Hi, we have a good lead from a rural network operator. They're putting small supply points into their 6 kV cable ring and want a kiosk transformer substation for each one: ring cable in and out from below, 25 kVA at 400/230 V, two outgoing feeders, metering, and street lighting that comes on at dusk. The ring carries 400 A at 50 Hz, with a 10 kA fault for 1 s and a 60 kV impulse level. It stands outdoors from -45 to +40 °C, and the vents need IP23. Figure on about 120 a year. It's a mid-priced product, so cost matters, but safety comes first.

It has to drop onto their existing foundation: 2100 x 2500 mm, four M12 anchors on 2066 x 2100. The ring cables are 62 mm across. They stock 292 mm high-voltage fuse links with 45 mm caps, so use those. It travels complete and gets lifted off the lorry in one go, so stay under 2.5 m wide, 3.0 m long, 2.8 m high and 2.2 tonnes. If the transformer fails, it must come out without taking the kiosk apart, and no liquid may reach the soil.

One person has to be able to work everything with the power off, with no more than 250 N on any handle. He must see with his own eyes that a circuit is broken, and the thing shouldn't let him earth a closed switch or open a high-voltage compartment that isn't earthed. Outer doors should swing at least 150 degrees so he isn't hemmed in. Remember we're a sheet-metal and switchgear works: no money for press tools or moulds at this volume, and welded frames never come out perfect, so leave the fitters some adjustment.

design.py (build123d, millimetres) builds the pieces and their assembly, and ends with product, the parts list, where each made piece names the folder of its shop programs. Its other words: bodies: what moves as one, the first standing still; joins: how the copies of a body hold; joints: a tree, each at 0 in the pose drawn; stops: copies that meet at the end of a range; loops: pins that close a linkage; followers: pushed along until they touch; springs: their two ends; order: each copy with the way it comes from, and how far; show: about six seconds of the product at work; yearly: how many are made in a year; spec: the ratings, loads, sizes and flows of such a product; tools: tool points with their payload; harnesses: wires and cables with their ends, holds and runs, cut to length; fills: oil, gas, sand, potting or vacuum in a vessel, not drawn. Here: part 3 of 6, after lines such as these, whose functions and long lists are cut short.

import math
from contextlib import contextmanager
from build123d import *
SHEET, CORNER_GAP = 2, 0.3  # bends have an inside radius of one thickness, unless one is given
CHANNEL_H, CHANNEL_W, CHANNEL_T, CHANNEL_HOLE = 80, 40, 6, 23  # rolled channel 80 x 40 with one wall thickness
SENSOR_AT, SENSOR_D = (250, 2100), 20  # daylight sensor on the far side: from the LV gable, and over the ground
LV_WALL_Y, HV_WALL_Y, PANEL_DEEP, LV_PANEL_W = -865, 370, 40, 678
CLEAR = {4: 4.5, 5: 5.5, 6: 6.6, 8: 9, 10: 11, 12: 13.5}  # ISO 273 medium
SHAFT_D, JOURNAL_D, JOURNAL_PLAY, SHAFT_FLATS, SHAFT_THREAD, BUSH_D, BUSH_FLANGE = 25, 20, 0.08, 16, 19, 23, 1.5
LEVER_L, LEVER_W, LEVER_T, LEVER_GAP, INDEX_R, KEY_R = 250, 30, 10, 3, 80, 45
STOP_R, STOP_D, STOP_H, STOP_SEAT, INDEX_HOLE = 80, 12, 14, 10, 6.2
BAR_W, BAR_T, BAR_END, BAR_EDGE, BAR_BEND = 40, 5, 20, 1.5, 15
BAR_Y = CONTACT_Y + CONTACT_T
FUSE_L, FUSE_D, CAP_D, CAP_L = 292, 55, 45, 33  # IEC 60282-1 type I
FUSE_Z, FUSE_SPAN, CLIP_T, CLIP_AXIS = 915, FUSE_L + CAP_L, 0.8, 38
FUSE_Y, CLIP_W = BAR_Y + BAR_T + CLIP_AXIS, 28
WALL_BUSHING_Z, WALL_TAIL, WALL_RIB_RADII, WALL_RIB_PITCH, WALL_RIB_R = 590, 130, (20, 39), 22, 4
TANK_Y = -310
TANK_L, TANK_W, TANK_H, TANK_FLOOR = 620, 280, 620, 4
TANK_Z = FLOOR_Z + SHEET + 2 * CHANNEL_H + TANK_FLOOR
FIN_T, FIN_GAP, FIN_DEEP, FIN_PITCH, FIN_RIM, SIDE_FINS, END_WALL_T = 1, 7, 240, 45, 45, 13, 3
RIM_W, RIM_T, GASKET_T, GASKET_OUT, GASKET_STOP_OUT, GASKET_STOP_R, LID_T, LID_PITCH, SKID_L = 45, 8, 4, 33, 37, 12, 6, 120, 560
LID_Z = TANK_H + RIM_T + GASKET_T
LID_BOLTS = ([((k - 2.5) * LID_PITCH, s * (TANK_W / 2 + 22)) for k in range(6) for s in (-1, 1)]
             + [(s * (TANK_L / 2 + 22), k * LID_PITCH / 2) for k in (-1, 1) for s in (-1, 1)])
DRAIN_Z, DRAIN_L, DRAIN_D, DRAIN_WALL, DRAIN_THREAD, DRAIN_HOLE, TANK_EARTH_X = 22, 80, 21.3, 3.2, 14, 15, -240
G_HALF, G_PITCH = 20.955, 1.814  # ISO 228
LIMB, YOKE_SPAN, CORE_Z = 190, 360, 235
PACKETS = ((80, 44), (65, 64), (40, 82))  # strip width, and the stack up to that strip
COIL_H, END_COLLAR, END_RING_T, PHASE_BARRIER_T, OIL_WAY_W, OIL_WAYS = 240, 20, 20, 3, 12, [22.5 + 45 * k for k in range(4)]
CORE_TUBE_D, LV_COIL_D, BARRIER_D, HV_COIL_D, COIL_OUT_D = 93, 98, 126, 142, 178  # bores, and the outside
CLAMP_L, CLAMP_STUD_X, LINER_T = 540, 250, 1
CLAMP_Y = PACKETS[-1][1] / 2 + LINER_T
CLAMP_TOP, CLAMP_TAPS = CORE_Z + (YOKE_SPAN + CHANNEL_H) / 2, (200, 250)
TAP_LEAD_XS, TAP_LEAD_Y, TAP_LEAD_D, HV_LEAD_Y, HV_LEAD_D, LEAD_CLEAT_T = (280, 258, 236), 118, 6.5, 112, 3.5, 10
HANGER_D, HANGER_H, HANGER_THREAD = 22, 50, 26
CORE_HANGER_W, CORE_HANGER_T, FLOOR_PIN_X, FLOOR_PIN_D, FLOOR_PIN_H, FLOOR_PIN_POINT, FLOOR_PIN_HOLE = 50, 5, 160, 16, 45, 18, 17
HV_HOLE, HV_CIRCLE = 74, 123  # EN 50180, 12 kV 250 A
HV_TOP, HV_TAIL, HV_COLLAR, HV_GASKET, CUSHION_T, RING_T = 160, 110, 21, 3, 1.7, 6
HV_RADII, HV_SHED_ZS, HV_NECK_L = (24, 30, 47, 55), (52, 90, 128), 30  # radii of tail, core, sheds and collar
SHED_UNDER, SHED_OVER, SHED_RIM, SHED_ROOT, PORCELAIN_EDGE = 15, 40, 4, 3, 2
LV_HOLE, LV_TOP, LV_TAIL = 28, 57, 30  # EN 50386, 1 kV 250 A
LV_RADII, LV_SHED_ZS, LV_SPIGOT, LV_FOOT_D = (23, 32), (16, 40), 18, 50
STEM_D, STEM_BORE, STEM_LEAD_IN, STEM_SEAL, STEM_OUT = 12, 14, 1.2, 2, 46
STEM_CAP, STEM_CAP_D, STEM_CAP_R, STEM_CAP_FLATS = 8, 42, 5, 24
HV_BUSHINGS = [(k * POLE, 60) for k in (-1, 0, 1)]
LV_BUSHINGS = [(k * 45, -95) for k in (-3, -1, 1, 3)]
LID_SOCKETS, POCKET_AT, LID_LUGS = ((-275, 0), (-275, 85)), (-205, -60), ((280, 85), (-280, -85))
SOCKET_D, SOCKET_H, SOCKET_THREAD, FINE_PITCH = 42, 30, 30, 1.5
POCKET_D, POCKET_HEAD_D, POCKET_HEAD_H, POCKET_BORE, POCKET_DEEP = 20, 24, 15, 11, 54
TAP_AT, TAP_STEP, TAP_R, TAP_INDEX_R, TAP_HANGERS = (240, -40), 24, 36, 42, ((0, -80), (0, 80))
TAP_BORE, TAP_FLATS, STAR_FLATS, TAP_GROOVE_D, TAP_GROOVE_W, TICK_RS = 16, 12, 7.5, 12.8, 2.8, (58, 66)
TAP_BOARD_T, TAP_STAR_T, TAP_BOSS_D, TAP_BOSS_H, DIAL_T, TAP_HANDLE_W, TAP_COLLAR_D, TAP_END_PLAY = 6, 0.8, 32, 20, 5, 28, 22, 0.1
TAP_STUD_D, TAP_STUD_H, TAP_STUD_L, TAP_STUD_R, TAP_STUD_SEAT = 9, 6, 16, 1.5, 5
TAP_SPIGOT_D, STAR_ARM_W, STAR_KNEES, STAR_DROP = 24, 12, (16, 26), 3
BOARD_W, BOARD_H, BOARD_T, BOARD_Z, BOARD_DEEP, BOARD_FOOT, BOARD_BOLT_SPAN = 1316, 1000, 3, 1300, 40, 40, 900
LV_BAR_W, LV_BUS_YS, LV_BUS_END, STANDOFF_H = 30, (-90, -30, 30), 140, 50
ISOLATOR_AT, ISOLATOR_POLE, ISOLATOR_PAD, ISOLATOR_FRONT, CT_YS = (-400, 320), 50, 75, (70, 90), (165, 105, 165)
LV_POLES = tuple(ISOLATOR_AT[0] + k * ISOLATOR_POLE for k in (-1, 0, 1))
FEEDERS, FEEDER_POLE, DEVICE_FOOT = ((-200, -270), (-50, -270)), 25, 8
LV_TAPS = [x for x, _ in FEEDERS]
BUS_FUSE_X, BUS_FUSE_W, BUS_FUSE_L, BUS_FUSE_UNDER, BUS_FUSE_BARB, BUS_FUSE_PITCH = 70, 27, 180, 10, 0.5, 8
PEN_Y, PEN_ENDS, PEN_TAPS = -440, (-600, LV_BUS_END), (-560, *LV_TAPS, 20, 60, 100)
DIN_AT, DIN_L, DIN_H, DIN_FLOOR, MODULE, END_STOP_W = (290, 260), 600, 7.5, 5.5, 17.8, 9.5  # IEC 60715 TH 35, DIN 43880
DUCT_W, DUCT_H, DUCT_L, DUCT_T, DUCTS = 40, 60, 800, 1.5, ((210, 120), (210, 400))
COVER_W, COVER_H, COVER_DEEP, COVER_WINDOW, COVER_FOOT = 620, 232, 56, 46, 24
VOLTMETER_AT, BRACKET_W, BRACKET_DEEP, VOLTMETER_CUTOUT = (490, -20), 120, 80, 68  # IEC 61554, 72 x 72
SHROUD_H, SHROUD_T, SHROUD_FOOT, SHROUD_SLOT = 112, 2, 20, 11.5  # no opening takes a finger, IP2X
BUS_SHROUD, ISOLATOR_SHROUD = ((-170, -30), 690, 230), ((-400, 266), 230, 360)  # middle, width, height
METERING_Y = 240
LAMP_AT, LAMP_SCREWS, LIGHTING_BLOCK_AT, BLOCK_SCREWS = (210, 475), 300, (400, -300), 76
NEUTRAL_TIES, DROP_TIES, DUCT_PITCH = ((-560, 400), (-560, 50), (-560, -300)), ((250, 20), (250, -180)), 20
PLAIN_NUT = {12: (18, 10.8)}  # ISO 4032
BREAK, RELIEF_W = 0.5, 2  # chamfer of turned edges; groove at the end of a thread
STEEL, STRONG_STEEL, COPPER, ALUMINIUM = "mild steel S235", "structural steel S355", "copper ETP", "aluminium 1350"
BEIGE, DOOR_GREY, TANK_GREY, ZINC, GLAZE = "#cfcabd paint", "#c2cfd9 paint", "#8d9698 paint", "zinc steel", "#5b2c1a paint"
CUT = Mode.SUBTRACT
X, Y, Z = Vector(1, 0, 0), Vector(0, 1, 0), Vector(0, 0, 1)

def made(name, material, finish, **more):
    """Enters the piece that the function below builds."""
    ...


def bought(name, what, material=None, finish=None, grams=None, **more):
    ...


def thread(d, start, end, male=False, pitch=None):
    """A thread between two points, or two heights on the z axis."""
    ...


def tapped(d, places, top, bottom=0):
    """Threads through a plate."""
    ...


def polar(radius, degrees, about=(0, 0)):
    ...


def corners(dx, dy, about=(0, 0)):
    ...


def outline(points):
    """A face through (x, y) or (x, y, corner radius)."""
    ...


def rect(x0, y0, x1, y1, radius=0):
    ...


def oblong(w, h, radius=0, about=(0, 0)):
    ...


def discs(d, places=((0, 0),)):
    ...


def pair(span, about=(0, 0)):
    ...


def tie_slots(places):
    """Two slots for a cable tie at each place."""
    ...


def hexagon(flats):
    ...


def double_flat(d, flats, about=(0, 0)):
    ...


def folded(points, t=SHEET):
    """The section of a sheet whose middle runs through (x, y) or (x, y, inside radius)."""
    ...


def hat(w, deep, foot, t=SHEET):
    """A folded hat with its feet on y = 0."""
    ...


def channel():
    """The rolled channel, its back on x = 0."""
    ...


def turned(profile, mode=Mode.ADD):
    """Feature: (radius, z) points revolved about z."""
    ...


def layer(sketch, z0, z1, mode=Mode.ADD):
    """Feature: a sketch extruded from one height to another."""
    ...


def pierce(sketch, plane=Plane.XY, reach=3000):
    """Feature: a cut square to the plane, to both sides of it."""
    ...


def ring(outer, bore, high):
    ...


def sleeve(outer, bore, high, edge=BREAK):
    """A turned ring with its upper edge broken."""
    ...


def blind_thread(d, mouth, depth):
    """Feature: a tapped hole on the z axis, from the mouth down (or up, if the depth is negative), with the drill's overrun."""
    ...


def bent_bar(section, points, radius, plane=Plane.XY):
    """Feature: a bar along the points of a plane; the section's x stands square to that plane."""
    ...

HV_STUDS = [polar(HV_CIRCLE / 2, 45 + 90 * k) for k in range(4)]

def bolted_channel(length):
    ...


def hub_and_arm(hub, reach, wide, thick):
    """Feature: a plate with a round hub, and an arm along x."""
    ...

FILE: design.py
@made("Clip spring", "stainless spring steel 301", "stainless steel", flexible=True)
def make_clip_spring():
    t = CLIP_T
    x, top = CAP_D / 2 + 1.5 * t - 0.3, BAR_T + CLIP_AXIS + 4
    with BuildPart() as part:  # lies under the bar; its legs are bent further than they sit, and press each jaw with 45 N
        extrude(folded([(-x, top), (-x, -t / 2, 4 * t), (x, -t / 2, 4 * t), (x, top)], t), CLIP_W / 2, both=True)
        pierce(discs(CLEAR[10]), Plane.XZ, 2 * t)
    return part.part


FUSE = "HV fuse link 7.2 kV 8 A, IEC 60282-1, 292 x 45, sand-filled"


@bought("Fuse body", FUSE, "porcelain", "white paint", 1500)
def make_fuse_body():
    return make_pin(FUSE_D, -FUSE_L / 2, FUSE_L / 2)


@bought("Fuse cap", FUSE, "copper", "silver", 90)
def make_fuse_cap():
    with BuildPart() as part:
        turned([(0, -CAP_L / 2), (CAP_D / 2, -CAP_L / 2), (CAP_D / 2, CAP_L / 2, 1.5), (0, CAP_L / 2)])
    return part.part


@bought("Shaft bush", "wrapped bronze collar bush 20 x 23 x 7, collar 30 x 1.5, with grease pockets", "phosphor bronze", "bronze", 10)
def make_shaft_bush():
    with BuildPart() as part:
        layer(discs(30), -BUSH_FLANGE, 0)
        layer(discs(BUSH_D), 0, 7 - BUSH_FLANGE)
        pierce(discs(JOURNAL_D))
    return part.part


PLUNGER, PLUNGER_THREAD, PLUNGER_TRAVEL = "short indexing plunger M12x1.5 x 12, pin 6, stroke 6, spring return", 12, 6


KEY_LOCK = "trapped-key bolt lock M12x1.5, bolt 6, throw 6, with detent; the key comes out only when the bolt is shot"


@bought("Key lock body", KEY_LOCK, "steel", "chrome", 14, threads=[thread(12, 0, -PLUNGER_THREAD, True, 1.5)])
@bought("Plunger body", PLUNGER, "steel", ZINC, 14, threads=[thread(12, 0, -PLUNGER_THREAD, True, 1.5)])
def make_plunger_body():
    with BuildPart() as part:
        extrude(hexagon(14), 7)
        layer(discs(12), -PLUNGER_THREAD, 0)
        pierce(discs(6.05))
        layer(discs(8.1), -8, -6 + PLUNGER_TRAVEL, CUT)
    return part.part


@bought("Plunger pin", PLUNGER, "steel", "black plastic", 16)
def make_plunger_pin():
    tip = -PLUNGER_THREAD - PLUNGER_TRAVEL
    with BuildPart() as part:
        turned([(0, tip), (3, tip, 0.5), (3, -8), (4, -8), (4, -6), (3, -6), (3, 7.2), (7, 7.2), (7, 20), (12.5, 24), (12.5, 31, 3), (0, 31)])
    return part.part


@bought("Key lock bolt", KEY_LOCK, "steel", "brass", 30)
def make_key_lock_bolt():
    tip, barrel = -PLUNGER_THREAD, 7.2 + PLUNGER_TRAVEL
    with BuildPart() as part:
        turned([(0, tip), (3, tip, 0.5), (3, -2), (4, -2), (4, 0), (3, 0), (3, barrel), (7, barrel), (7, barrel + 14), (0, barrel + 14)])
        extrude(Plane.YZ * (rect(-11, barrel + 13, 11, barrel + 33, 6) - discs(5, [(0, barrel + 27)])), 1.25, both=True)
    return part.part


@bought("Shot lock bolt", KEY_LOCK, "steel", "brass", 22)
def make_shot_lock_bolt():
    tip = -PLUNGER_THREAD - PLUNGER_TRAVEL
    with BuildPart() as part:
        turned([(0, tip), (3, tip, 0.5), (3, -8), (4, -8), (4, -6), (3, -6), (3, 7.2), (7, 7.2), (7, 21.2), (0, 21.2)])
        layer(oblong(2.7, 9), 12, 21.2, CUT)
    return part.part


@bought("Lever knob", "ball handle 40 with stud M10 x 10, phenolic", "bakelite", "black plastic", 58, threads=[thread(10, 0, -LEVER_T, True)])
def make_lever_knob():
    with BuildPart() as part:
        with Locations((0, 0, 17)):
            Sphere(20)
        layer(discs(40), -5, 0, CUT)
        layer(discs(10), -LEVER_T, 0)
    return part.part


# ======================================================================== transformer
NBR, CORE_STEEL, PRESSBOARD = "rubber NBR", "grain-oriented electrical steel", "#b58a4e plastic"
STEM_STACK = STEM_SEAL + STEM_CAP + PLAIN_NUT[12][1]
HV_SEAT, LV_SEAT = HV_TOP + STEM_STACK, LV_TOP + STEM_STACK  # where a bar or lug lies on the stem
YOKE_H = PACKETS[0][0]
TAP_BOARD_Z = -HANGER_H - TAP_BOARD_T  # from the lid's underside
TAP_STAR_Z, TAP_HANDLE_Z = TAP_STUD_H + STAR_DROP - HANGER_H, LID_T + TAP_BOSS_H + DIAL_T + LEVER_GAP
TAP_STOPS = [polar((TAP_HANDLE_W + STOP_D) / 2, s * (2 * TAP_STEP + 90), polar(30, s * 2 * TAP_STEP)) for s in (-1, 1)]
TAP_ANGLES = [k * TAP_STEP for k in range(-2, 3)]
TAP_STUDS = [polar(TAP_R, k * TAP_STEP) for k in range(15)]


@made("Tank skid", STEEL, TANK_GREY)
def make_tank_skid():
    return bolted_channel(SKID_L)


@made("Tank floor", STEEL, TANK_GREY)
def make_tank_floor():
    with BuildPart() as part:
        extrude(oblong(TANK_L + 20, TANK_W + 20, 5), TANK_FLOOR)
    return part.part


@made("Floor pin", STEEL, TANK_GREY)
def make_floor_pin():
    r = FLOOR_PIN_D / 2
    with BuildPart() as part:  # finds a hole in a lower yoke clamp as the active part is lowered, and holds it sideways
        turned([(0, 0), (r, 0), (r, FLOOR_PIN_H - FLOOR_PIN_POINT), (r - 6, FLOOR_PIN_H), (0, FLOOR_PIN_H)])
    return part.part


@made("Tank side wall", "steel DC01", TANK_GREY)
def make_tank_side_wall():
    xs = [TANK_L / 2 + (k - (SIDE_FINS - 1) / 2) * FIN_PITCH for k in range(SIDE_FINS)]
    with BuildPart() as part:  # the thin, deep fins breathe: those of both walls take 8% more oil at 0.07 bar
        extrude(rect(0, 0, TANK_L, FIN_T), TANK_H)
        layer(Sketch([rect(x - FIN_GAP / 2 - FIN_T, 0, x + FIN_GAP / 2 + FIN_T, FIN_DEEP + FIN_T) for x in xs]), FIN_RIM, TANK_H - FIN_RIM)
        layer(Sketch([rect(x - FIN_GAP / 2, 0, x + FIN_GAP / 2, FIN_DEEP) for x in xs]), FIN_RIM + FIN_T, TANK_H - FIN_RIM - FIN_T, CUT)
    return part.part


def end_wall(drain=False):
    with BuildPart() as part:
        extrude(rect(0, 0, TANK_W, END_WALL_T), TANK_H)
        if drain:
            pierce(discs(DRAIN_HOLE, [(TANK_W / 2, DRAIN_Z)]), Plane.XZ)
    return part.part


@made("Tank end wall", STEEL, TANK_GREY)
def make_tank_end_wall():
    return end_wall()


@made("Tank drain wall", STEEL, TANK_GREY)
def make_tank_drain_wall():
    return end_wall(drain=True)


def lid_outline(hole=CLEAR[8], out=RIM_W):
    return oblong(TANK_L + 2 * out, TANK_W + 2 * out, 10) - discs(hole, LID_BOLTS)


def tank_frame(thick, hole=CLEAR[8], out=RIM_W):
    with BuildPart() as part:
        extrude(lid_outline(hole, out), thick)
        pierce(oblong(TANK_L - 10, TANK_W - 7, 4))
    return part.part


@made("Tank rim", STEEL, TANK_GREY, threads=tapped(8, LID_BOLTS, RIM_T))
def make_tank_rim():
    return tank_frame(RIM_T, 8)


@made("Lid gasket", NBR, "black rubber")
def make_lid_gasket():
    return tank_frame(GASKET_T + 1, out=GASKET_OUT)  # squeezed by a fifth


def gasket_stop_path():
    x, y = TANK_L / 2 + GASKET_STOP_OUT, TANK_W / 2 + GASKET_STOP_OUT
    return [(2, -y), (x, -y), (x, y), (-x, y), (-x, -y), (-2, -y)]


@made("Gasket stop", STEEL, TANK_GREY)
def make_gasket_stop():
    with BuildPart() as part:  # the lid is bolted down onto it
        bent_bar(oblong(GASKET_T, GASKET_T), gasket_stop_path(), GASKET_STOP_R)
    return part.part


@made("Tank lid", STEEL, TANK_GREY)
def make_tank_lid():
    with BuildPart() as part:
        extrude(lid_outline(), LID_T)
        pierce(discs(HV_HOLE, HV_BUSHINGS) + discs(LV_HOLE, LV_BUSHINGS))  # EN 50180 and EN 50386
        pierce(discs(24, LID_SOCKETS) + discs(POCKET_D + 0.5, [POCKET_AT]) + discs(TAP_BORE + 0.5, [TAP_AT]))
    return part.part


@made("Drain pipe", STEEL, TANK_GREY, threads=[thread(G_HALF, DRAIN_L, DRAIN_L - DRAIN_THREAD, True, G_PITCH)])
def make_drain_pipe():
    r, neck, runout = DRAIN_D / 2, G_HALF / 2, DRAIN_L - DRAIN_THREAD - 4
    with BuildPart() as part:  # heavy half-inch pipe, G1/2
        turned([(r - DRAIN_WALL, 0), (r, 0), (r, runout - 1), (neck, runout), (neck, DRAIN_L - 1.2), (neck - 1.2, DRAIN_L), (r - DRAIN_WALL, DRAIN_L)])
    return part.part


@made("Lid lug", STEEL, TANK_GREY)
def make_lid_lug():
    with BuildPart() as part:
        extrude(outline([(-30, 0), (30, 0), (30, 60, 30), (-30, 60, 30)]), RIM_T / 2, both=True)
        pierce(discs(28, [(0, 30)]))
    return part.part


@made("Lid socket", STEEL, TANK_GREY, threads=[thread(SOCKET_THREAD, SOCKET_H, 0, pitch=FINE_PITCH)])
def make_lid_socket():
    return sleeve(SOCKET_D, SOCKET_THREAD, SOCKET_H)


@made("Lid hanger", STEEL, TANK_GREY, threads=[thread(10, HANGER_H, HANGER_H - HANGER_THREAD)])
def make_lid_hanger():
    with BuildPart() as part:
        turned([(0, 0), (HANGER_D / 2, 0), (HANGER_D / 2, HANGER_H - BREAK), (HANGER_D / 2 - BREAK, HANGER_H), (0, HANGER_H)])
        blind_thread(10, HANGER_H, HANGER_THREAD)
    return part.part


@made("Core hanger", STEEL, TANK_GREY)
def make_core_hanger():
    m = CORE_HANGER_T / 2
    with BuildPart() as part:  # welded under the lid; its foot drops over a tie rod
        extrude(Plane.YZ * folded([(m, LID_Z - CLAMP_TOP), (m, m), (CHANNEL_W, m)], CORE_HANGER_T), CORE_HANGER_W / 2, both=True)
        pierce(discs(CLEAR[10], [(0, CHANNEL_HOLE)]))
    return part.part


@made("Thermometer pocket", STEEL, TANK_GREY)
def make_thermometer_pocket():
    r, head, bore, top = POCKET_D / 2, POCKET_HEAD_D / 2, POCKET_BORE / 2, POCKET_HEAD_H
    floor = top - POCKET_DEEP
    with BuildPart() as part:
        turned([(0, floor - 6), (r - 1, floor - 6), (r, floor - 5), (r, 0), (head, 0), (head, top), (bore, top), (bore, floor), (0, floor - 0.6 * bore)])
    return part.part


def stepped(strip):
    """Packets of strips, the widest in the middle."""
    with BuildPart() as part:
        for w, stack in PACKETS:
            extrude(outline(strip(w / 2, YOKE_SPAN / 2)), stack / 2, both=True)
    return part.part


@made("Core yoke", CORE_STEEL, "dark grey paint")
def make_core_yoke():
    return stepped(lambda h, y: [(-LIMB - h, y + h), (h - LIMB, y - h), (-h, y - h), (0, y), (h, y - h), (LIMB - h, y - h), (LIMB + h, y + h)])


@made("Core outer limb", CORE_STEEL, "dark grey paint")
def make_core_outer_limb():
    return stepped(lambda h, y: [(LIMB + h, y + h), (LIMB - h, y - h), (LIMB - h, h - y), (LIMB + h, -y - h)])


@made("Core middle limb", CORE_STEEL, "dark grey paint")
def make_core_middle_limb():
    return stepped(lambda h, y: [(0, y), (-h, y - h), (-h, h - y), (0, -y), (h, h - y), (h, y - h)])


CLAMP_HOLES = [(s * x, CHANNEL_HOLE) for x in CLAMP_TAPS for s in (-1, 1)]


@made("Yoke clamp", STEEL, "#b5651d paint", threads=tapped(8, CLAMP_HOLES, CHANNEL_H / 2, CHANNEL_H / 2 - CHANNEL_T))
def make_yoke_clamp():
    with BuildPart() as part:
        extrude(Plane.YZ * channel(), CLAMP_L / 2, both=True)
        pierce(discs(CLEAR[10], [(s * LIMB / 2, CHANNEL_HOLE) for s in (-1, 1)]))
        pierce(discs(CLEAR[10], [(s * CLAMP_STUD_X, 0) for s in (-1, 1)]), Plane.XZ)
        layer(discs(8, CLAMP_HOLES), 0, CHANNEL_H, CUT)
        layer(discs(FLOOR_PIN_HOLE, pair(2 * FLOOR_PIN_X, (0, CHANNEL_HOLE))), -CHANNEL_H, 0, CUT)
    return part.part


@made("Lead cleat", "laminated pressboard", PRESSBOARD)
def make_lead_cleat():
    y, e, out, bay = CLAMP_Y + CHANNEL_HOLE, 14, TAP_LEAD_Y + 12, CLAMP_Y + CHANNEL_W + 6
    left, right, arm = -CLAMP_TAPS[0] - e, TAP_LEAD_XS[0] + e, (LIMB + CORE_HANGER_W) / 2 + 10
    with BuildPart() as part:  # braces the three line leads and the three bundles of tap leads
        extrude(outline([(left, y - e, 5), (-arm, y - e, 5), (-arm, bay, 5), (arm, bay, 5), (arm, y - e, 5), (right, y - e, 5), (right, out, 5), (left, out, 5)]), LEAD_CLEAT_T)
        pierce(discs(CLEAR[8], pair(2 * CLAMP_TAPS[0], (0, y))))
        pierce(discs(TAP_LEAD_D, [(x, TAP_LEAD_Y) for x in TAP_LEAD_XS]) + discs(HV_LEAD_D, [(x, HV_LEAD_Y) for x, _ in HV_BUSHINGS]))
    return part.part


@made("Yoke liner", "pressboard", PRESSBOARD)
def make_yoke_liner():
    with BuildPart() as part:
        extrude(oblong(2 * LIMB + YOKE_H, YOKE_H), LINER_T)
    return part.part


@made("Coil end ring", "laminated pressboard", PRESSBOARD)
def make_coil_end_ring():
    with BuildPart() as part:
        add(ring(COIL_OUT_D, CORE_TUBE_D, END_RING_T))
        for degrees in OIL_WAYS:  # for oil and leads, on the coil's side
            layer(Rot(0, 0, degrees) * oblong(2 * COIL_OUT_D, OIL_WAY_W), END_RING_T / 2, END_RING_T, CUT)
    return part.part


@made("Core tube", "insulation winding", PRESSBOARD)
def make_core_tube():
    return ring(LV_COIL_D, CORE_TUBE_D, COIL_H)


@made("LV coil", "copper winding", "copper")
def make_lv_coil():
    return ring(BARRIER_D, LV_COIL_D, COIL_H)  # papered strip; 1.63 T in the core


@made("Coil barrier", "insulation winding", PRESSBOARD)
def make_coil_barrier():
    bore, bed, rim, top = BARRIER_D / 2, HV_COIL_D / 2, COIL_OUT_D / 2, COIL_H - END_COLLAR
    with BuildPart() as part:
        turned([(bore, 0), (rim, 0), (rim, END_COLLAR), (bed, END_COLLAR), (bed, top), (rim, top), (rim, COIL_H), (bore, COIL_H)])
    return part.part


@made("HV coil", "copper winding", "#9a4a22 paint")
def make_hv_coil():
    return ring(COIL_OUT_D, HV_COIL_D, COIL_H - 2 * END_COLLAR)  # enamelled wire, with two taps under and two over its rated turns


@made("Phase barrier", "pressboard", PRESSBOARD)
def make_phase_barrier():
    with BuildPart() as part:
        extrude(oblong(110, YOKE_SPAN - YOKE_H), PHASE_BARRIER_T / 2, both=True)
    return part.part

def sheds(core, tip, rim, heights, root=0):
    """The profile of a porcelain's sheds, upward: underside, round rim about that height, and slope."""
    apex = rim / math.sin(math.radians((SHED_UNDER + SHED_OVER) / 2))
    under, over = (math.tan(math.radians(slope)) for slope in (SHED_UNDER, SHED_OVER))
    return [p for height in heights for r, z in [polar(apex, (SHED_UNDER - SHED_OVER) / 2, (tip - rim, height))]
            for p in ((core, z - (r - core) * under, root), (r, z, rim), (core, z + (r - core) * over, 2 * root))]


def bushing(tail):
    """The tail's profile runs up from its lower end."""
    neck, (_, core, tip, collar), c = HV_HOLE / 2 - 2, HV_RADII, PORCELAIN_EDGE
    with BuildPart() as part:
        turned([(STEM_BORE / 2, tail[0][1]), *tail, (neck, HV_GASKET),
                (collar - c, HV_GASKET), (collar, HV_GASKET + c), (collar, HV_COLLAR - c), (collar - c, HV_COLLAR), (core + 4, HV_COLLAR), (core, HV_COLLAR + 4),
                *sheds(core, tip, SHED_RIM, HV_SHED_ZS, SHED_ROOT), (core, HV_TOP - 2 * c), (core - 2 * c, HV_TOP), (STEM_BORE / 2, HV_TOP)])
    return part.part


@made("HV bushing", "porcelain", GLAZE)
def make_hv_bushing():
    r, c = HV_RADII[0], PORCELAIN_EDGE
    return bushing([(r - c, -HV_TAIL), (r, c - HV_TAIL), (HV_HOLE / 2 - 2, -HV_NECK_L)])  # the smooth tail stands under oil


@made("Wall bushing", "porcelain", GLAZE)
def make_wall_bushing():
    r, c = HV_RADII[0], PORCELAIN_EDGE
    ribs = [(WALL_RIB_RADII[k % 2], c - WALL_TAIL + k * WALL_RIB_PITCH / 2, WALL_RIB_R) for k in range(1, 11)]
    return bushing([(r - c, -WALL_TAIL), (r, c - WALL_TAIL), *ribs, (HV_HOLE / 2 - 2, -SHEET - RING_T - c)])  # in air at both ends; five ribs give the tail 180 of creepage


@made("Collar cushion", NBR, "black rubber")
def make_collar_cushion():
    return ring(110, 96, CUSHION_T + 0.3)  # self-adhesive, under a clamp ring; it spreads the load on the porcelain


@made("Bushing clamp ring", STEEL, ZINC)
def make_bushing_clamp_ring():
    with BuildPart() as part:
        add(ring(148, 97, RING_T))
        pierce(discs(CLEAR[10], HV_STUDS))
    return part.part


@made("HV bushing gasket", NBR, "black rubber")
def make_hv_bushing_gasket():
    return ring(106, HV_HOLE - 4, HV_GASKET + 0.5)


@made("LV bushing top", "porcelain", GLAZE)
def make_lv_bushing_top():
    neck, (core, tip) = LV_HOLE / 2 - 1, LV_RADII
    with BuildPart() as part:
        turned([(STEM_BORE / 2, -LV_SPIGOT), (neck - 1, -LV_SPIGOT), (neck, 1 - LV_SPIGOT), (neck, STEM_SEAL), (core - 1, STEM_SEAL), (core, STEM_SEAL + 1),
                *sheds(core, tip, SHED_RIM - 1, LV_SHED_ZS), (core, LV_TOP - 1), (core - 1, LV_TOP), (STEM_BORE / 2, LV_TOP)])
    return part.part


@made("LV bushing foot", "porcelain", GLAZE)
def make_lv_bushing_foot():
    r, c, floor = LV_FOOT_D / 2, PORCELAIN_EDGE, LV_SPIGOT - LID_T + 3
    with BuildPart() as part:
        turned([(LV_HOLE / 2, 0), (r - c, 0), (r, c), (r, LV_TAIL - c), (r - c, LV_TAIL), (STEM_BORE / 2, LV_TAIL), (STEM_BORE / 2, floor), (LV_HOLE / 2, floor)])
    return part.part


@made("LV bushing gasket", NBR, "black rubber")
def make_lv_bushing_gasket():
    return ring(44, LV_HOLE - 2, STEM_SEAL + 0.5)


@made("Stem seal", NBR, "black rubber")
def make_stem_seal():
    return ring(40, 12, STEM_SEAL + 0.5)


STEM_CAP_H = STEM_CAP + PLAIN_NUT[12][1]


@made("Stem cap", "brass C360", "brass", threads=[thread(12, STEM_CAP_H, 0)])
def make_stem_cap():
    with BuildPart() as part:  # cap and nut in one
        turned([(0, 0), (STEM_CAP_D / 2, 0), (STEM_CAP_D / 2, STEM_CAP, STEM_CAP_R), (0, STEM_CAP)])
        extrude(hexagon(STEM_CAP_FLATS), STEM_CAP_H)
        pierce(discs(STEM_D))
    return part.part


STEMS = {"Wall stem": (-BAR_Y - 32, HV_TOP + STEM_OUT), "HV stem": (-HV_TAIL - STEM_OUT, HV_TOP + STEM_OUT), "LV stem": (-LID_T - LV_TAIL - STEM_OUT, LV_TOP + STEM_OUT)}


def stem_threads(name, lower=STEM_OUT):
    """They end at the seals, which grip the plain rod."""
    (z0, z1), plain = STEMS[name], STEM_SEAL - 0.5
    return [thread(12, z1, z1 - STEM_OUT + plain, True), thread(12, z0, z0 + lower - plain, True)]


def stem(z0, z1):
    r, c = STEM_D / 2, STEM_LEAD_IN
    with BuildPart() as part:
        turned([(0, z0), (r - c, z0), (r, z0 + c), (r, z1 - c), (r - c, z1), (0, z1)])
    return part.part


@made("Wall stem", "brass C360", "brass", threads=stem_threads("Wall stem", -STEMS["Wall stem"][0] - WALL_TAIL))
def make_wall_stem():
    return stem(*STEMS["Wall stem"])


@made("HV stem", "brass C360", "brass", threads=stem_threads("HV stem"))
def make_hv_stem():
    return stem(*STEMS["HV stem"])


@made("LV stem", "brass C360", "brass", threads=stem_threads("LV stem"))
def make_lv_stem():
    return stem(*STEMS["LV stem"])


RISER_Y, HV_LINK_Z = HV_WALL_Y - SHEET - HV_SEAT, TANK_Z + LID_Z + LID_T + HV_SEAT
LINK_TOP, LINK_END, LINK_SLIDE = HV_LINK_Z - WALL_BUSHING_Z + BAR_T / 2, TANK_Y + HV_BUSHINGS[0][1] - RISER_Y, 28


@made("Transformer link", ALUMINIUM, "aluminium")
def make_transformer_link():
    with BuildPart() as part:  # the slot lets it slide off the wall bushing, and takes up the transformer's place
        extrude(Plane.YZ * folded([(-BAR_T / 2, -BAR_END), (-BAR_T / 2, LINK_TOP), (LINK_END - BAR_END - 5, LINK_TOP)], BAR_T), BAR_W / 2, both=True)
        pierce(discs(CLEAR[12]), Plane.XZ)
        pierce(rect(-7, LINK_END - 12, 7, LINK_END + LINK_SLIDE + 7, 7))
    return part.part


TAP_BOSS_TOP = TAP_HANDLE_Z - LID_T - TAP_END_PLAY


@made("Tap boss", STEEL, TANK_GREY)
def make_tap_boss():
    bore, spigot = TAP_BORE / 2, TAP_SPIGOT_D / 2
    with BuildPart() as part:  # its spigot goes through the dial, and bears the handle against a push
        turned([(bore, 0), (TAP_BOSS_D / 2, 0), (TAP_BOSS_D / 2, TAP_BOSS_H), (spigot, TAP_BOSS_H), (spigot, TAP_BOSS_TOP), (bore, TAP_BOSS_TOP)])
    return part.part


@made("Tap dial", STEEL, TANK_GREY)
def make_tap_dial():
    with BuildPart() as part:
        extrude(outline([(-20, -58, 10), (70, -58, 42), (70, 58, 42), (-20, 58, 10)]), DIAL_T)
        pierce(discs(STOP_SEAT, TAP_STOPS))  # reamed H7
        pierce(discs(TAP_SPIGOT_D + 0.3) + discs(INDEX_HOLE, [polar(TAP_INDEX_R, degrees) for degrees in TAP_ANGLES]))
        for degrees in TAP_ANGLES:  # engraved ticks
            layer(Rot(0, 0, degrees) * rect(TICK_RS[0], -0.1, TICK_RS[1], 0.1), DIAL_T - 0.3, DIAL_T, CUT)
    return part.part


TAP_FOOT, TAP_GROOVE_Z, TAP_TOP, TAP_THREADS = TAP_STAR_Z + 0.1, LID_T + TAP_BOSS_H / 2, TAP_HANDLE_Z + LEVER_T - 0.2, 14


@made("Tap shaft", "G10 laminate", "#b9b36a plastic", threads=[thread(8, TAP_TOP, TAP_TOP - TAP_THREADS), thread(5, TAP_FOOT, TAP_FOOT + TAP_THREADS)])
def make_tap_shaft():
    r, collar, root, low = (TAP_BORE - 0.1) / 2, TAP_COLLAR_D / 2, TAP_GROOVE_D / 2, TAP_STAR_Z + TAP_STAR_T
    z0, z1 = TAP_GROOVE_Z - TAP_GROOVE_W / 2, TAP_GROOVE_Z + TAP_GROOVE_W / 2
    with BuildPart() as part:  # its collar bears under the lid
        turned([(0, low), (collar, low), (collar, -TAP_END_PLAY), (r, -TAP_END_PLAY), (r, z0), (root, z0), (root, z1), (r, z1), (r, TAP_HANDLE_Z), (0, TAP_HANDLE_Z)])
        layer(double_flat(2 * r, TAP_FLATS), TAP_HANDLE_Z, TAP_TOP)
        layer(double_flat(12, STAR_FLATS), TAP_FOOT, low)
        blind_thread(8, TAP_TOP, TAP_THREADS)
        blind_thread(5, TAP_FOOT, -TAP_THREADS)
    return part.part


@made("Tap handle", STEEL, "black paint", threads=[thread(12, (TAP_INDEX_R, 0, LEVER_T), (TAP_INDEX_R, 0, 0), pitch=1.5)])
def make_tap_handle():
    with BuildPart() as part:
        hub_and_arm(36, TAP_INDEX_R, TAP_HANDLE_W, LEVER_T)
        pierce(double_flat(TAP_BORE + 0.1, TAP_FLATS + 0.1) + discs(12, [(TAP_INDEX_R, 0)]))
    return part.part


@made("Tap star", "phosphor bronze", "silver", flexible=True)
def make_tap_star():
    t, (knee, ankle), w, reach = TAP_STAR_T, STAR_KNEES, STAR_ARM_W / 2, TAP_R + 5
    arm = folded([(0, t / 2), (knee, t / 2, 2 * t), (ankle, t / 2 - STAR_DROP, 2 * t), (reach + 1, t / 2 - STAR_DROP)], t)
    with BuildPart() as part:  # joins one tap of each phase into the star point; its arms are bent 1 further than they sit
        for k in range(3):
            extrude(Rot(0, 0, 120 * k) * (Plane.XZ * arm), w, both=True)
        tips = Sketch() + [Rot(0, 0, 120 * k) * outline([(0, -w), (reach, -w, w), (reach, w, w), (0, w)]) for k in range(3)]  # round, to spare the oil
        layer(tips, -2 * STAR_DROP, STAR_DROP, Mode.INTERSECT)
        extrude(discs(26), TAP_STAR_T)
        pierce(double_flat(12.1, STAR_FLATS + 0.1))
    return part.part


@made("Tap board", "G10 laminate", "#b9b36a plastic")
def make_tap_board():
    with BuildPart() as part:  # 28 of oil lie between the earthed hangers and the studs or the star
        extrude(oblong(96, 2 * TAP_HANGERS[1][1] + HANGER_D + 6, 25), TAP_BOARD_T)
        pierce(discs(CLEAR[10], TAP_HANGERS) + discs(TAP_STUD_SEAT, TAP_STUDS))
    return part.part


@made("Tap stud", "brass C360", "brass")
def make_tap_stud():
    shank, top = (TAP_STUD_SEAT + 0.04) / 2, TAP_STUD_H + 0.3  # pressed into the board; drawn 0.3 into the star
    with BuildPart() as part:
        turned([(0, -TAP_STUD_L), (shank - BREAK, -TAP_STUD_L), (shank, BREAK - TAP_STUD_L), (shank, 0), (TAP_STUD_D / 2, 0), (TAP_STUD_D / 2, top, TAP_STUD_R), (0, top)])
    return part.part


@bought("Tap O-ring", "ORING 12.8x2")
def make_tap_o_ring():
    with BuildPart() as part:
        Torus(7.4, 1)
    return part.part


def screw_in_base():
    """Feature: the M30 x 1.5 foot of a fitting on the lid."""
    layer(discs(30), -14, 0)
    extrude(hexagon(41), 10)


@bought("Relief valve", "transformer filler cap with relief valve 0.3 bar, M30 x 1.5", "brass", "brass", 260, threads=[thread(30, 0, -14, True, 1.5)])
def make_relief_valve():
    with BuildPart() as part:
        screw_in_base()
        turned([(0, 10), (14, 10), (14, 30), (22, 30), (22, 50, 6), (0, 50)])
        layer(discs(18), -14, 25, CUT)
    return part.part


@bought("Oil gauge", "float oil level indicator for sealed transformers, M30 x 1.5", "PC", "clear", 150, threads=[thread(30, 0, -14, True, 1.5)])
def make_oil_gauge():
    with BuildPart() as part:
        screw_in_base()
        turned([(0, -80), (10, -80, 4), (10, -45, 4), (2, -45), (2, 10), (16, 10), (16, 60, 8), (0, 60)])
    return part.part


VALVE = "oil drain and sampling cock G1/2, ball type, with lever"


@bought("Drain valve body", VALVE, "brass", "nickel", 170, threads=[thread(G_HALF, (s * 27.5, 0, 0), (s * 14.5, 0, 0), pitch=G_PITCH) for s in (-1, 1)])
def make_drain_valve_body():
    with BuildPart() as part:
        extrude(Plane.YZ * hexagon(26), 27.5, both=True)
        extrude(Plane.YZ * discs(31), 13, both=True)
        extrude(discs(16), 28)
        Sphere(10.55, mode=CUT)
        pierce(discs(14), Plane.YZ)
        layer(discs(8.1), 0, 28, CUT)
        for s in (-1, 1):
            pierce(discs(G_HALF), Plane.YZ.offset(s * 27.5), 13)
    return part.part


@bought("Drain plug", "collar plug G1/2 with seal, brass", "brass", "brass", 50, threads=[thread(G_HALF, 0, -10, True, 1.814)])
def make_drain_plug():
    with BuildPart() as part:
        turned([(0, -10), (G_HALF / 2, -10), (G_HALF / 2, 0), (13, 0), (13, 3), (0, 3)])
        layer(hexagon(19), 3, 10)
    return part.part


@bought("Drain valve lever", VALVE, "steel", "#c0281e paint", 50)
def make_drain_valve_lever():
    with BuildPart() as part:
        Sphere(10.5)
        extrude(discs(8), 36)
        layer(rect(-9, -10, 9, 90, 6), 28.2, 32)
        pierce(discs(14), Plane.XZ)
    return part.part


# ======================================================================== LV board
PAD_H = STANDOFF_H + BAR_T
GREY_CASE = "PA6-GF30 V0", "light grey plastic"
DEVICES = {  # what it is, modules, what its front has, grams
    "Auxiliary breaker": ("miniature breaker 3-pole C6, linked, 400 V, 4.5 kA", 3, "toggle", 300),
    "Energy meter": ("three-phase meter 3 x 230/400 V 5 A for current transformers, with test links", 7, "display", 500),
    "Arrester block": ("three varistor arresters 275 V 20 kA in one base", 3, "display", 300),
    "Lighting breaker": ("miniature breaker 3-pole C16, 400 V, 4.5 kA", 3, "toggle", 300),
    "Lighting contactor": ("modular contactor 3-pole 25 A, coil 230 V 4 W", 4, "display", 280),
    "Photo relay": ("twilight relay 230 V 1 W, for a separate sensor", 3, "dial", 130),
    "Lighting selector": ("modular changeover switch 1-0-2, 230 V 16 A", 2, "toggle", 110),
    "Safety transformer": ("modular transformer 400/36 V 40 VA, short-circuit proof", 4, "display", 900),
    "Service socket": ("modular socket 36 V 10 A", 3, "socket", 90)}
DEVICE_ROW = list(DEVICES)
ROW_W = MODULE * sum(DEVICES[name][1] for name in DEVICE_ROW)
for device_name, (device, _, _, weight) in DEVICES.items():
    bought(device_name, device, *GREY_CASE, weight)


ISOLATOR_HOLES, BREAKER_HOLES = corners(190, 80), corners(FEEDER_POLE, 80)[1:3]
COVER_HOLES, BRACKET_HOLES, DUCT_HOLES = corners(COVER_W + COVER_FOOT, COVER_H - 40), pair(BRACKET_W + COVER_FOOT), pair(DUCT_L - 300)
SCREWED_ON = {  # where each stands on the board, its holes, and the height of their seats
    "Isolator case": ([ISOLATOR_AT], ISOLATOR_HOLES, DEVICE_FOOT), "Feeder breaker": (FEEDERS, BREAKER_HOLES, DEVICE_FOOT),
    "Device rail": ([DIN_AT], [(0, 0), *pair(500)], 1), "Wire duct": (DUCTS, DUCT_HOLES, DUCT_T),
    "Device cover": ([DIN_AT], COVER_HOLES, SHEET), "Voltmeter bracket": ([VOLTMETER_AT], BRACKET_HOLES, SHEET),
    "Lamp": ([LAMP_AT], pair(LAMP_SCREWS), 4), "Lighting terminals": ([LIGHTING_BLOCK_AT], pair(BLOCK_SCREWS), DEVICE_FOOT),
    **{name: ([middle], pair(w + SHROUD_FOOT), SHROUD_T) for name, (middle, w, _) in (("Busbar shroud", BUS_SHROUD), ("Isolator shroud", ISOLATOR_SHROUD))}}
BOARD_TAPS = [(x + u, y + v) for places, holes, _ in SCREWED_ON.values() for x, y in places for u, v in holes]
BOARD_BOLTS = corners(BOARD_W + BOARD_FOOT, BOARD_BOLT_SPAN)
BUS_FUSES = {"Auxiliary fuses": (-1, "gG 20 A"), "Meter fuses": (1, "gG 2 A and caps for the utility's seal")}  # the side on which each stands, and its links
STANDOFFS = [(x, y) for pole, y in zip(LV_POLES, LV_BUS_YS) for x in (pole, LV_BUS_END)]


@made("LV board", STEEL, ZINC, threads=tapped(5, BOARD_TAPS, 0, -BOARD_T))
def make_lv_board():
    with BuildPart() as part:
        extrude(Plane.XZ * Pos(0, -BOARD_DEEP) * hat(BOARD_W, BOARD_DEEP, BOARD_FOOT, BOARD_T), BOARD_H / 2, both=True)
        pierce(discs(5, BOARD_TAPS))
        pierce(discs(CLEAR[10], STANDOFFS))
        pierce(discs(CLEAR[8], BOARD_BOLTS))
        pierce(tie_slots(NEUTRAL_TIES + DROP_TIES))
    return part.part


def lv_bar(length, far_hole, taps=()):
    """30 x 5, its first hole at x = 0, 15 from the end as in DIN 43673."""
    with BuildPart() as part:
        extrude(oblong(length + LV_BAR_W, LV_BAR_W, about=(length / 2, 0)), BAR_T)
        pierce(discs(CLEAR[10]) + discs(far_hole, [(length, 0)]))
        if taps:
            pierce(discs(6, taps))
    return part.part


def bus_taps(phase):
    return [(x + (phase - 1) * FEEDER_POLE - LV_POLES[phase], 0) for x in LV_TAPS]


def lv_busbar(phase):
    return lv_bar(LV_BUS_END - LV_POLES[phase], CLEAR[10], bus_taps(phase))


def lv_riser(phase):
    return lv_bar(ISOLATOR_AT[1] - ISOLATOR_PAD - LV_BUS_YS[phase], CLEAR[8])


@made("LV busbar A", COPPER, "copper", threads=tapped(6, bus_taps(0), BAR_T))
def make_lv_busbar_a():
    return lv_busbar(0)


@made("LV busbar B", COPPER, "copper", threads=tapped(6, bus_taps(1), BAR_T))
def make_lv_busbar_b():
    return lv_busbar(1)


@made("LV busbar C", COPPER, "copper", threads=tapped(6, bus_taps(2), BAR_T))
def make_lv_busbar_c():
    return lv_busbar(2)


@made("LV riser A", COPPER, "copper")
def make_lv_riser_a():
    return lv_riser(0)


@made("LV riser B", COPPER, "copper")
def make_lv_riser_b():
    return lv_riser(1)


@made("LV riser C", COPPER, "copper")
def make_lv_riser_c():
    return lv_riser(2)


PEN_HOLES = [(x - PEN_ENDS[0], 0) for x in PEN_TAPS]


@made("Neutral bar", COPPER, "copper", threads=tapped(6, PEN_HOLES, BAR_T))
def make_neutral_bar():
    return lv_bar(PEN_ENDS[1] - PEN_ENDS[0], CLEAR[10], PEN_HOLES)


def hood(w, h, deep, window, holes):
    with BuildPart() as part:
        extrude(Plane.XZ * hat(w, deep, COVER_FOOT), h / 2, both=True)
        pierce(oblong(*window))
        pierce(discs(CLEAR[5], holes))
    return part.part


@made("Device cover", STEEL, DOOR_GREY)
def make_device_cover():
    return hood(COVER_W, COVER_H, COVER_DEEP, (ROW_W + 2, COVER_WINDOW), COVER_HOLES)


@made("Voltmeter bracket", STEEL, DOOR_GREY)
def make_voltmeter_bracket():
    return hood(BRACKET_W, BRACKET_W, BRACKET_DEEP, (VOLTMETER_CUTOUT, VOLTMETER_CUTOUT), BRACKET_HOLES)


def shroud(middle, w, h, skirts, slots, side_slots=()):
    """A box on two feet. skirts: the edge, top 1 or bottom -1, and the x on the board where each begins. Slots, (edge, x, height) or (y, height), straddle the wires."""
    t, m = SHROUD_T, SHROUD_T / 2
    with BuildPart() as part:
        extrude(Plane.XZ * hat(w, SHROUD_H, SHROUD_FOOT, t), h / 2 - 2 * t, both=True)
        for edge, x in skirts:
            start, y = max(x - middle[0], 2 * t - w / 2), edge * (h / 2 - m)
            extrude(Plane.YZ.offset(start) * folded([(0, SHROUD_H - m), (y, SHROUD_H - m), (y, m)], t), w / 2 - 2 * t - start)
        for edge, x, high in slots:
            pierce(oblong(SHROUD_SLOT, 2 * high, 5, (x - middle[0], 0)), Plane.XZ.offset(-edge * h / 2), 2 * t)
        for y, high in side_slots:
            pierce(oblong(SHROUD_SLOT, 2 * high, 5, (y - middle[1], 0)), Plane.YZ.offset(w / 2), SHROUD_FOOT)
        pierce(discs(CLEAR[5], pair(w + SHROUD_FOOT)))
    return part.part


@made("Busbar shroud", "PC", "clear")
def make_busbar_shroud():
    feeders = [(-1, x + k * FEEDER_POLE, PAD_H + 5) for x, _ in FEEDERS for k in (-1, 0, 1)]
    fused = [(1, BUS_FUSE_X + s * DUCT_PITCH, PAD_H + 2) for s in (-1, 1)]
    with BuildPart() as part:  # the fuses' caps stand out through it
        add(shroud(*BUS_SHROUD, ((-1, -BOARD_W), (1, ISOLATOR_AT[0] + ISOLATOR_SHROUD[1] / 2)), feeders + fused))
        pierce(oblong(2 * BUS_FUSE_W + 4, BUS_FUSE_L + 4, 3, (BUS_FUSE_X - BUS_SHROUD[0][0], 0)))
    return part.part


@made("Isolator shroud", "PC", "clear")
def make_isolator_shroud():
    with BuildPart() as part:
        add(shroud(*ISOLATOR_SHROUD, ((1, -BOARD_W),), [(1, x, PAD_H + 12) for x in LV_POLES], [(METERING_Y, PAD_H + 46)]))
        pierce(oblong(ISOLATOR_FRONT[0] + 4, ISOLATOR_FRONT[1] + 4, 6, (0, ISOLATOR_AT[1] - ISOLATOR_SHROUD[0][1])))
    return part.part


@bought("Busbar insulator", "busbar insulator 50 high M10", "BMC with brass inserts", "red plastic", 154.7,
        threads=[thread(10, STANDOFF_H, STANDOFF_H - 17.5), thread(10, 0, 17.5)])
def make_busbar_insulator():
    with BuildPart() as part:
        extrude(discs(40), STANDOFF_H)
        layer(outline([polar(25, 45 * k) for k in range(8)]), 15, 35)
        for z in (0, STANDOFF_H):
            pierce(discs(10), Plane.XY.offset(z), 17.5)
    return part.part


for fuse_name, (_, links) in BUS_FUSES.items():
    bought(fuse_name, f"3-pole D02 fuse base for 60 mm busbars, 400 V, finger-safe, with fuse links {links}", *GREY_CASE, 230)


def make_bus_fuses():
    bars, top, under, w = [y - LV_BUS_YS[1] for y in LV_BUS_YS], SHROUD_H + 1, STANDOFF_H - BUS_FUSE_UNDER, LV_BAR_W / 2
    foot = [(w, PAD_H), (w, STANDOFF_H), (w - BUS_FUSE_BARB, STANDOFF_H), (w, STANDOFF_H - 4), (w + 1, STANDOFF_H - 4), (w + 1, PAD_H)]
    with BuildPart() as part:  # its sprung feet snap onto the three bars
        layer(oblong(BUS_FUSE_W, BUS_FUSE_L), PAD_H, top)
        layer(rect(-BUS_FUSE_W / 2, bars[-1] + w + 2, BUS_FUSE_W / 2, BUS_FUSE_L / 2), under, PAD_H)
        layer(discs(22, [(0, 0.75 * y) for y in bars]), top, top + 16)
        extrude(Plane.YZ * Sketch([outline([(y + s * u, z) for u, z in foot]) for y in bars for s in (-1, 1)]), BUS_FUSE_W / 3, dir=X, both=True)
        layer(Sketch([oblong(6.5, 24, about=(k * BUS_FUSE_PITCH, BUS_FUSE_L / 2)) for k in (-1, 0, 1)]), STANDOFF_H - 4, STANDOFF_H + 4, CUT)
    return part.part


ISOLATOR = "switch-disconnector 3-pole 100 A 690 V, with rotary handle, pads M8, and a trapped-key lock whose key comes out only when it is off"
ISOLATOR_PADS, ISOLATOR_TOP = [(k * ISOLATOR_POLE, s * ISOLATOR_PAD) for s in (-1, 1) for k in (-1, 0, 1)], SHROUD_H + 3


@bought("Isolator case", ISOLATOR, "BMC", "dark grey plastic", 1100)
def make_isolator_case():
    with BuildPart() as part:
        extrude(oblong(210, 100, 6), DEVICE_FOOT)
        extrude(oblong(160, 110, 4), 95)
        extrude(oblong(*ISOLATOR_FRONT, 4), ISOLATOR_TOP)
        pierce(discs(CLEAR[5], ISOLATOR_HOLES))
        turned([(0, 80), (9.05, 80), (9.05, 85), (6.05, 85), (6.05, ISOLATOR_TOP), (0, ISOLATOR_TOP)], CUT)
    return part.part


@bought("Isolator pads", ISOLATOR, "silver-plated copper", "silver", 330, threads=tapped(8, ISOLATOR_PADS, PAD_H, PAD_H - 8))
def make_isolator_pads():
    with BuildPart() as part:
        layer(Sketch([rect(x - 12.5, math.copysign(55, y), x + 12.5, y + math.copysign(12, y)) for x, y in ISOLATOR_PADS]), PAD_H - 8, PAD_H)
        pierce(discs(8, ISOLATOR_PADS))
    return part.part


@bought("Isolator handle", ISOLATOR, "PA6", "#c0281e plastic", 70)
def make_isolator_handle():
    seat = ISOLATOR_TOP + 0.1
    with BuildPart() as part:  # upright when on
        turned([(0, 80.1), (9, 80.1), (9, 84.9), (6, 84.9), (6, seat), (26, seat), (26, seat + 8, 3), (0, seat + 8)])
        layer(outline([(-9, -42, 8), (9, -42, 8), (6, 42, 5), (-6, 42, 5)]), seat + 4, seat + 32)
        layer(discs(14), seat + 32, seat + 35)  # its lock, with the key of the HV disconnector in it
        extrude(Plane.YZ * (rect(-11, seat + 34, 11, seat + 54, 6) - discs(5, [(0, seat + 48)])), 1.25, both=True)
    return part.part


BREAKER, TOGGLE_Z, TOGGLE_THROW = "moulded-case breaker 3-pole 31.5 A 400 V 10 kA, with box terminals", 55, 30


@bought("Feeder breaker", BREAKER, "BMC", "dark grey plastic", 850)
def make_feeder_breaker():
    with BuildPart() as part:
        extrude(oblong(76, 130), 60)
        extrude(oblong(76, 50), 70)
        pierce(discs(CLEAR[5], BREAKER_HOLES))
        layer(discs(11, BREAKER_HOLES), DEVICE_FOOT, 70, CUT)
        for k in (-1, 0, 1):
            for s in (-1, 1):
                layer(oblong(12, 32, about=(k * FEEDER_POLE, s * 65)), 21, 29, CUT)
                layer(discs(9, [(k * FEEDER_POLE, s * 57)]), 48, 60, CUT)
        pierce(discs(24.1, [(0, TOGGLE_Z)]) + outline([(-4.5, TOGGLE_Z), (4.5, TOGGLE_Z), (8.6, 70), (-8.6, 70)]), Plane.YZ, 6.1)
    return part.part


@bought("Feeder toggle", BREAKER, "PA6", "black plastic", 8)
def make_feeder_toggle():
    with BuildPart() as part:
        extrude(Plane.YZ * (discs(24) + rect(-4, 0, 4, 37, 2)), 6, both=True)
    return part.part


@bought("Current transformer", "current transformer 50/5 A, 1.5 VA, window 30.5 x 10.5, with bar clamp", "PC V0 with iron and copper", "black plastic", 280)
def make_current_transformer():
    with BuildPart() as part:  # the bar lies on y = 0
        extrude(rect(-30, -26, 30, 53, 5), 30)
        pierce(rect(-15.25, 0, 15.25, 10.5))
        layer(rect(-12, 14, 12, 20), 30, 42)
        extrude(Plane.XZ.offset(-BAR_T) * discs(4, pair(14, (0, 36))), -20)  # clamping screws
        layer(Sketch([oblong(6, 6, about=p) for p in pair(24, (0, 45))]), 0, 10, CUT)  # secondary terminals
    return part.part


@bought("Device rail", "slotted top-hat rail 35 x 7.5 x 600, IEC 60715", STEEL, ZINC, 180)
def make_device_rail():
    with BuildPart() as part:
        extrude(Plane.YZ * Pos(0, DIN_H) * Rot(0, 0, 180) * hat(27, DIN_H, 4, 1), DIN_L / 2, both=True)
        pierce(Sketch([oblong(15, 5.3, 2.65, (25 * k, 0)) for k in range(-11, 12)]))
    return part.part


def rail_foot():
    """Feature: the recess and hooks for a 35 mm rail along x."""
    pierce(rect(-16, 0, 16, DIN_FLOOR) + rect(-17.6, DIN_FLOOR - 1.2, 17.6, DIN_FLOOR), Plane.YZ)


def make_rail_device(modules, front):
    w, shoulder, nose = modules * MODULE, DIN_FLOOR + 44, DIN_FLOOR + 62
    terminals = [((k - (modules - 1) / 2) * MODULE, s) for k in range(modules) for s in (-1, 1)]
    with BuildPart() as part:
        extrude(oblong(w, 90), shoulder)
        extrude(oblong(w, COVER_WINDOW - 1), nose)
        rail_foot()
        layer(Sketch([oblong(9, 24, about=(x, s * 45)) for x, s in terminals]), 21, 29, CUT)
        layer(discs(7, [(x, s * 38) for x, s in terminals]), shoulder - 6, shoulder, CUT)
        if front == "toggle":
            layer(oblong(w - 6, 6, 1, (0, 6)), nose, nose + 9)
        elif front == "dial":
            layer(discs(12), nose, nose + 3)
        elif front == "socket":
            layer(discs(38), nose - 15, nose, CUT)
            layer(Sketch([oblong(2, 7, about=(-6, 0)), oblong(7, 2, about=(6, 0))]), nose - 30, nose, CUT)
        else:
            layer(oblong(w - 16, 16, 1, (0, 6)), nose - 0.5, nose, CUT)
    return part.part


@bought("Rail end clamp", "screw end clamp for a 35 mm rail, 9.5 wide", *GREY_CASE, 12)
def make_rail_end_clamp():
    with BuildPart() as part:
        extrude(oblong(END_STOP_W, 48), 34)
        rail_foot()
        layer(discs(6), 28, 34, CUT)
    return part.part


@bought("Voltmeter", "moving-iron voltmeter 0 to 500 V, 72 x 72, with panel clips", "PC", "black plastic", 150)
def make_voltmeter():
    case = VOLTMETER_CUTOUT - 0.6
    with BuildPart() as part:
        extrude(oblong(72, 72, 2), 6)
        layer(oblong(62, 62, 1), 5, 6, CUT)
        layer(oblong(case, case), -45, 0)
        extrude(Plane.XZ * outline([(-case / 2, -12), (case / 2, -12), (case / 2 + 0.8, -SHEET), (-case / 2 - 0.8, -SHEET)]), 6, both=True)  # clips
        layer(Sketch([oblong(6, 20, about=p) for p in pair(30, (0, case / 2))]), -41, -35, CUT)
    return part.part


DUCT = "slotted wiring duct 40 x 60 x 800 with lid, PVC"


@bought("Wire duct", DUCT, "PVC", "grey plastic", 200)
def make_wire_duct():
    with BuildPart() as part:
        extrude(oblong(DUCT_L, DUCT_W), DUCT_H)
        layer(oblong(DUCT_L, DUCT_W - 2 * DUCT_T), DUCT_T, DUCT_H, CUT)
        for s in (-1, 1):
            layer(rect(-DUCT_L / 2, s * (DUCT_W / 2 - 0.6), DUCT_L / 2, s * DUCT_W), DUCT_H - 4, DUCT_H - 2, CUT)
        layer(Sketch([oblong(13, 2 * DUCT_W, about=(DUCT_PITCH * k, 0)) for k in range(-19, 20)]), 10, DUCT_H, CUT)
        pierce(discs(CLEAR[5], DUCT_HOLES))
    return part.part


@bought("Wire duct lid", DUCT, "PVC", "grey plastic", 80)
def make_wire_duct_lid():
    w = DUCT_W / 2
    with BuildPart() as part:
        extrude(Plane.YZ * rect(-w - 1.2, -3.8, w + 1.2, DUCT_T), DUCT_L / 2, both=True)
        pierce(rect(-w, -2, w, 0) + rect(0.5 - w, -4, w - 0.5, 0), Plane.YZ)
    return part.part


@bought("Lamp", "LED cabinet lamp 230 V 5 W with switch, 320 long", "PC", "white plastic", 180)
def make_lamp():
    with BuildPart() as part:
        extrude(oblong(LAMP_SCREWS + 20, 32, 6), 4)
        extrude(Plane.YZ * outline([(-16, 0), (16, 0), (16, 38, 16), (-16, 38, 16)]), LAMP_SCREWS / 2 - 12, both=True)
        pierce(discs(CLEAR[5], pair(LAMP_SCREWS)))
    return part.part


@bought("Daylight sensor", "light sensor for a twilight relay, 12 V, M20 x 1.5, IP65, with 2 m of cable", "PC", "white plastic", 25, threads=[thread(SENSOR_D, 0, -16, True, FINE_PITCH)])
def make_daylight_sensor():
    with BuildPart() as part:
        turned([(0, -16), (SENSOR_D / 2, -16), (SENSOR_D / 2, 0), (13, 0), (13, 10, 7), (0, 10)])
    return part.part
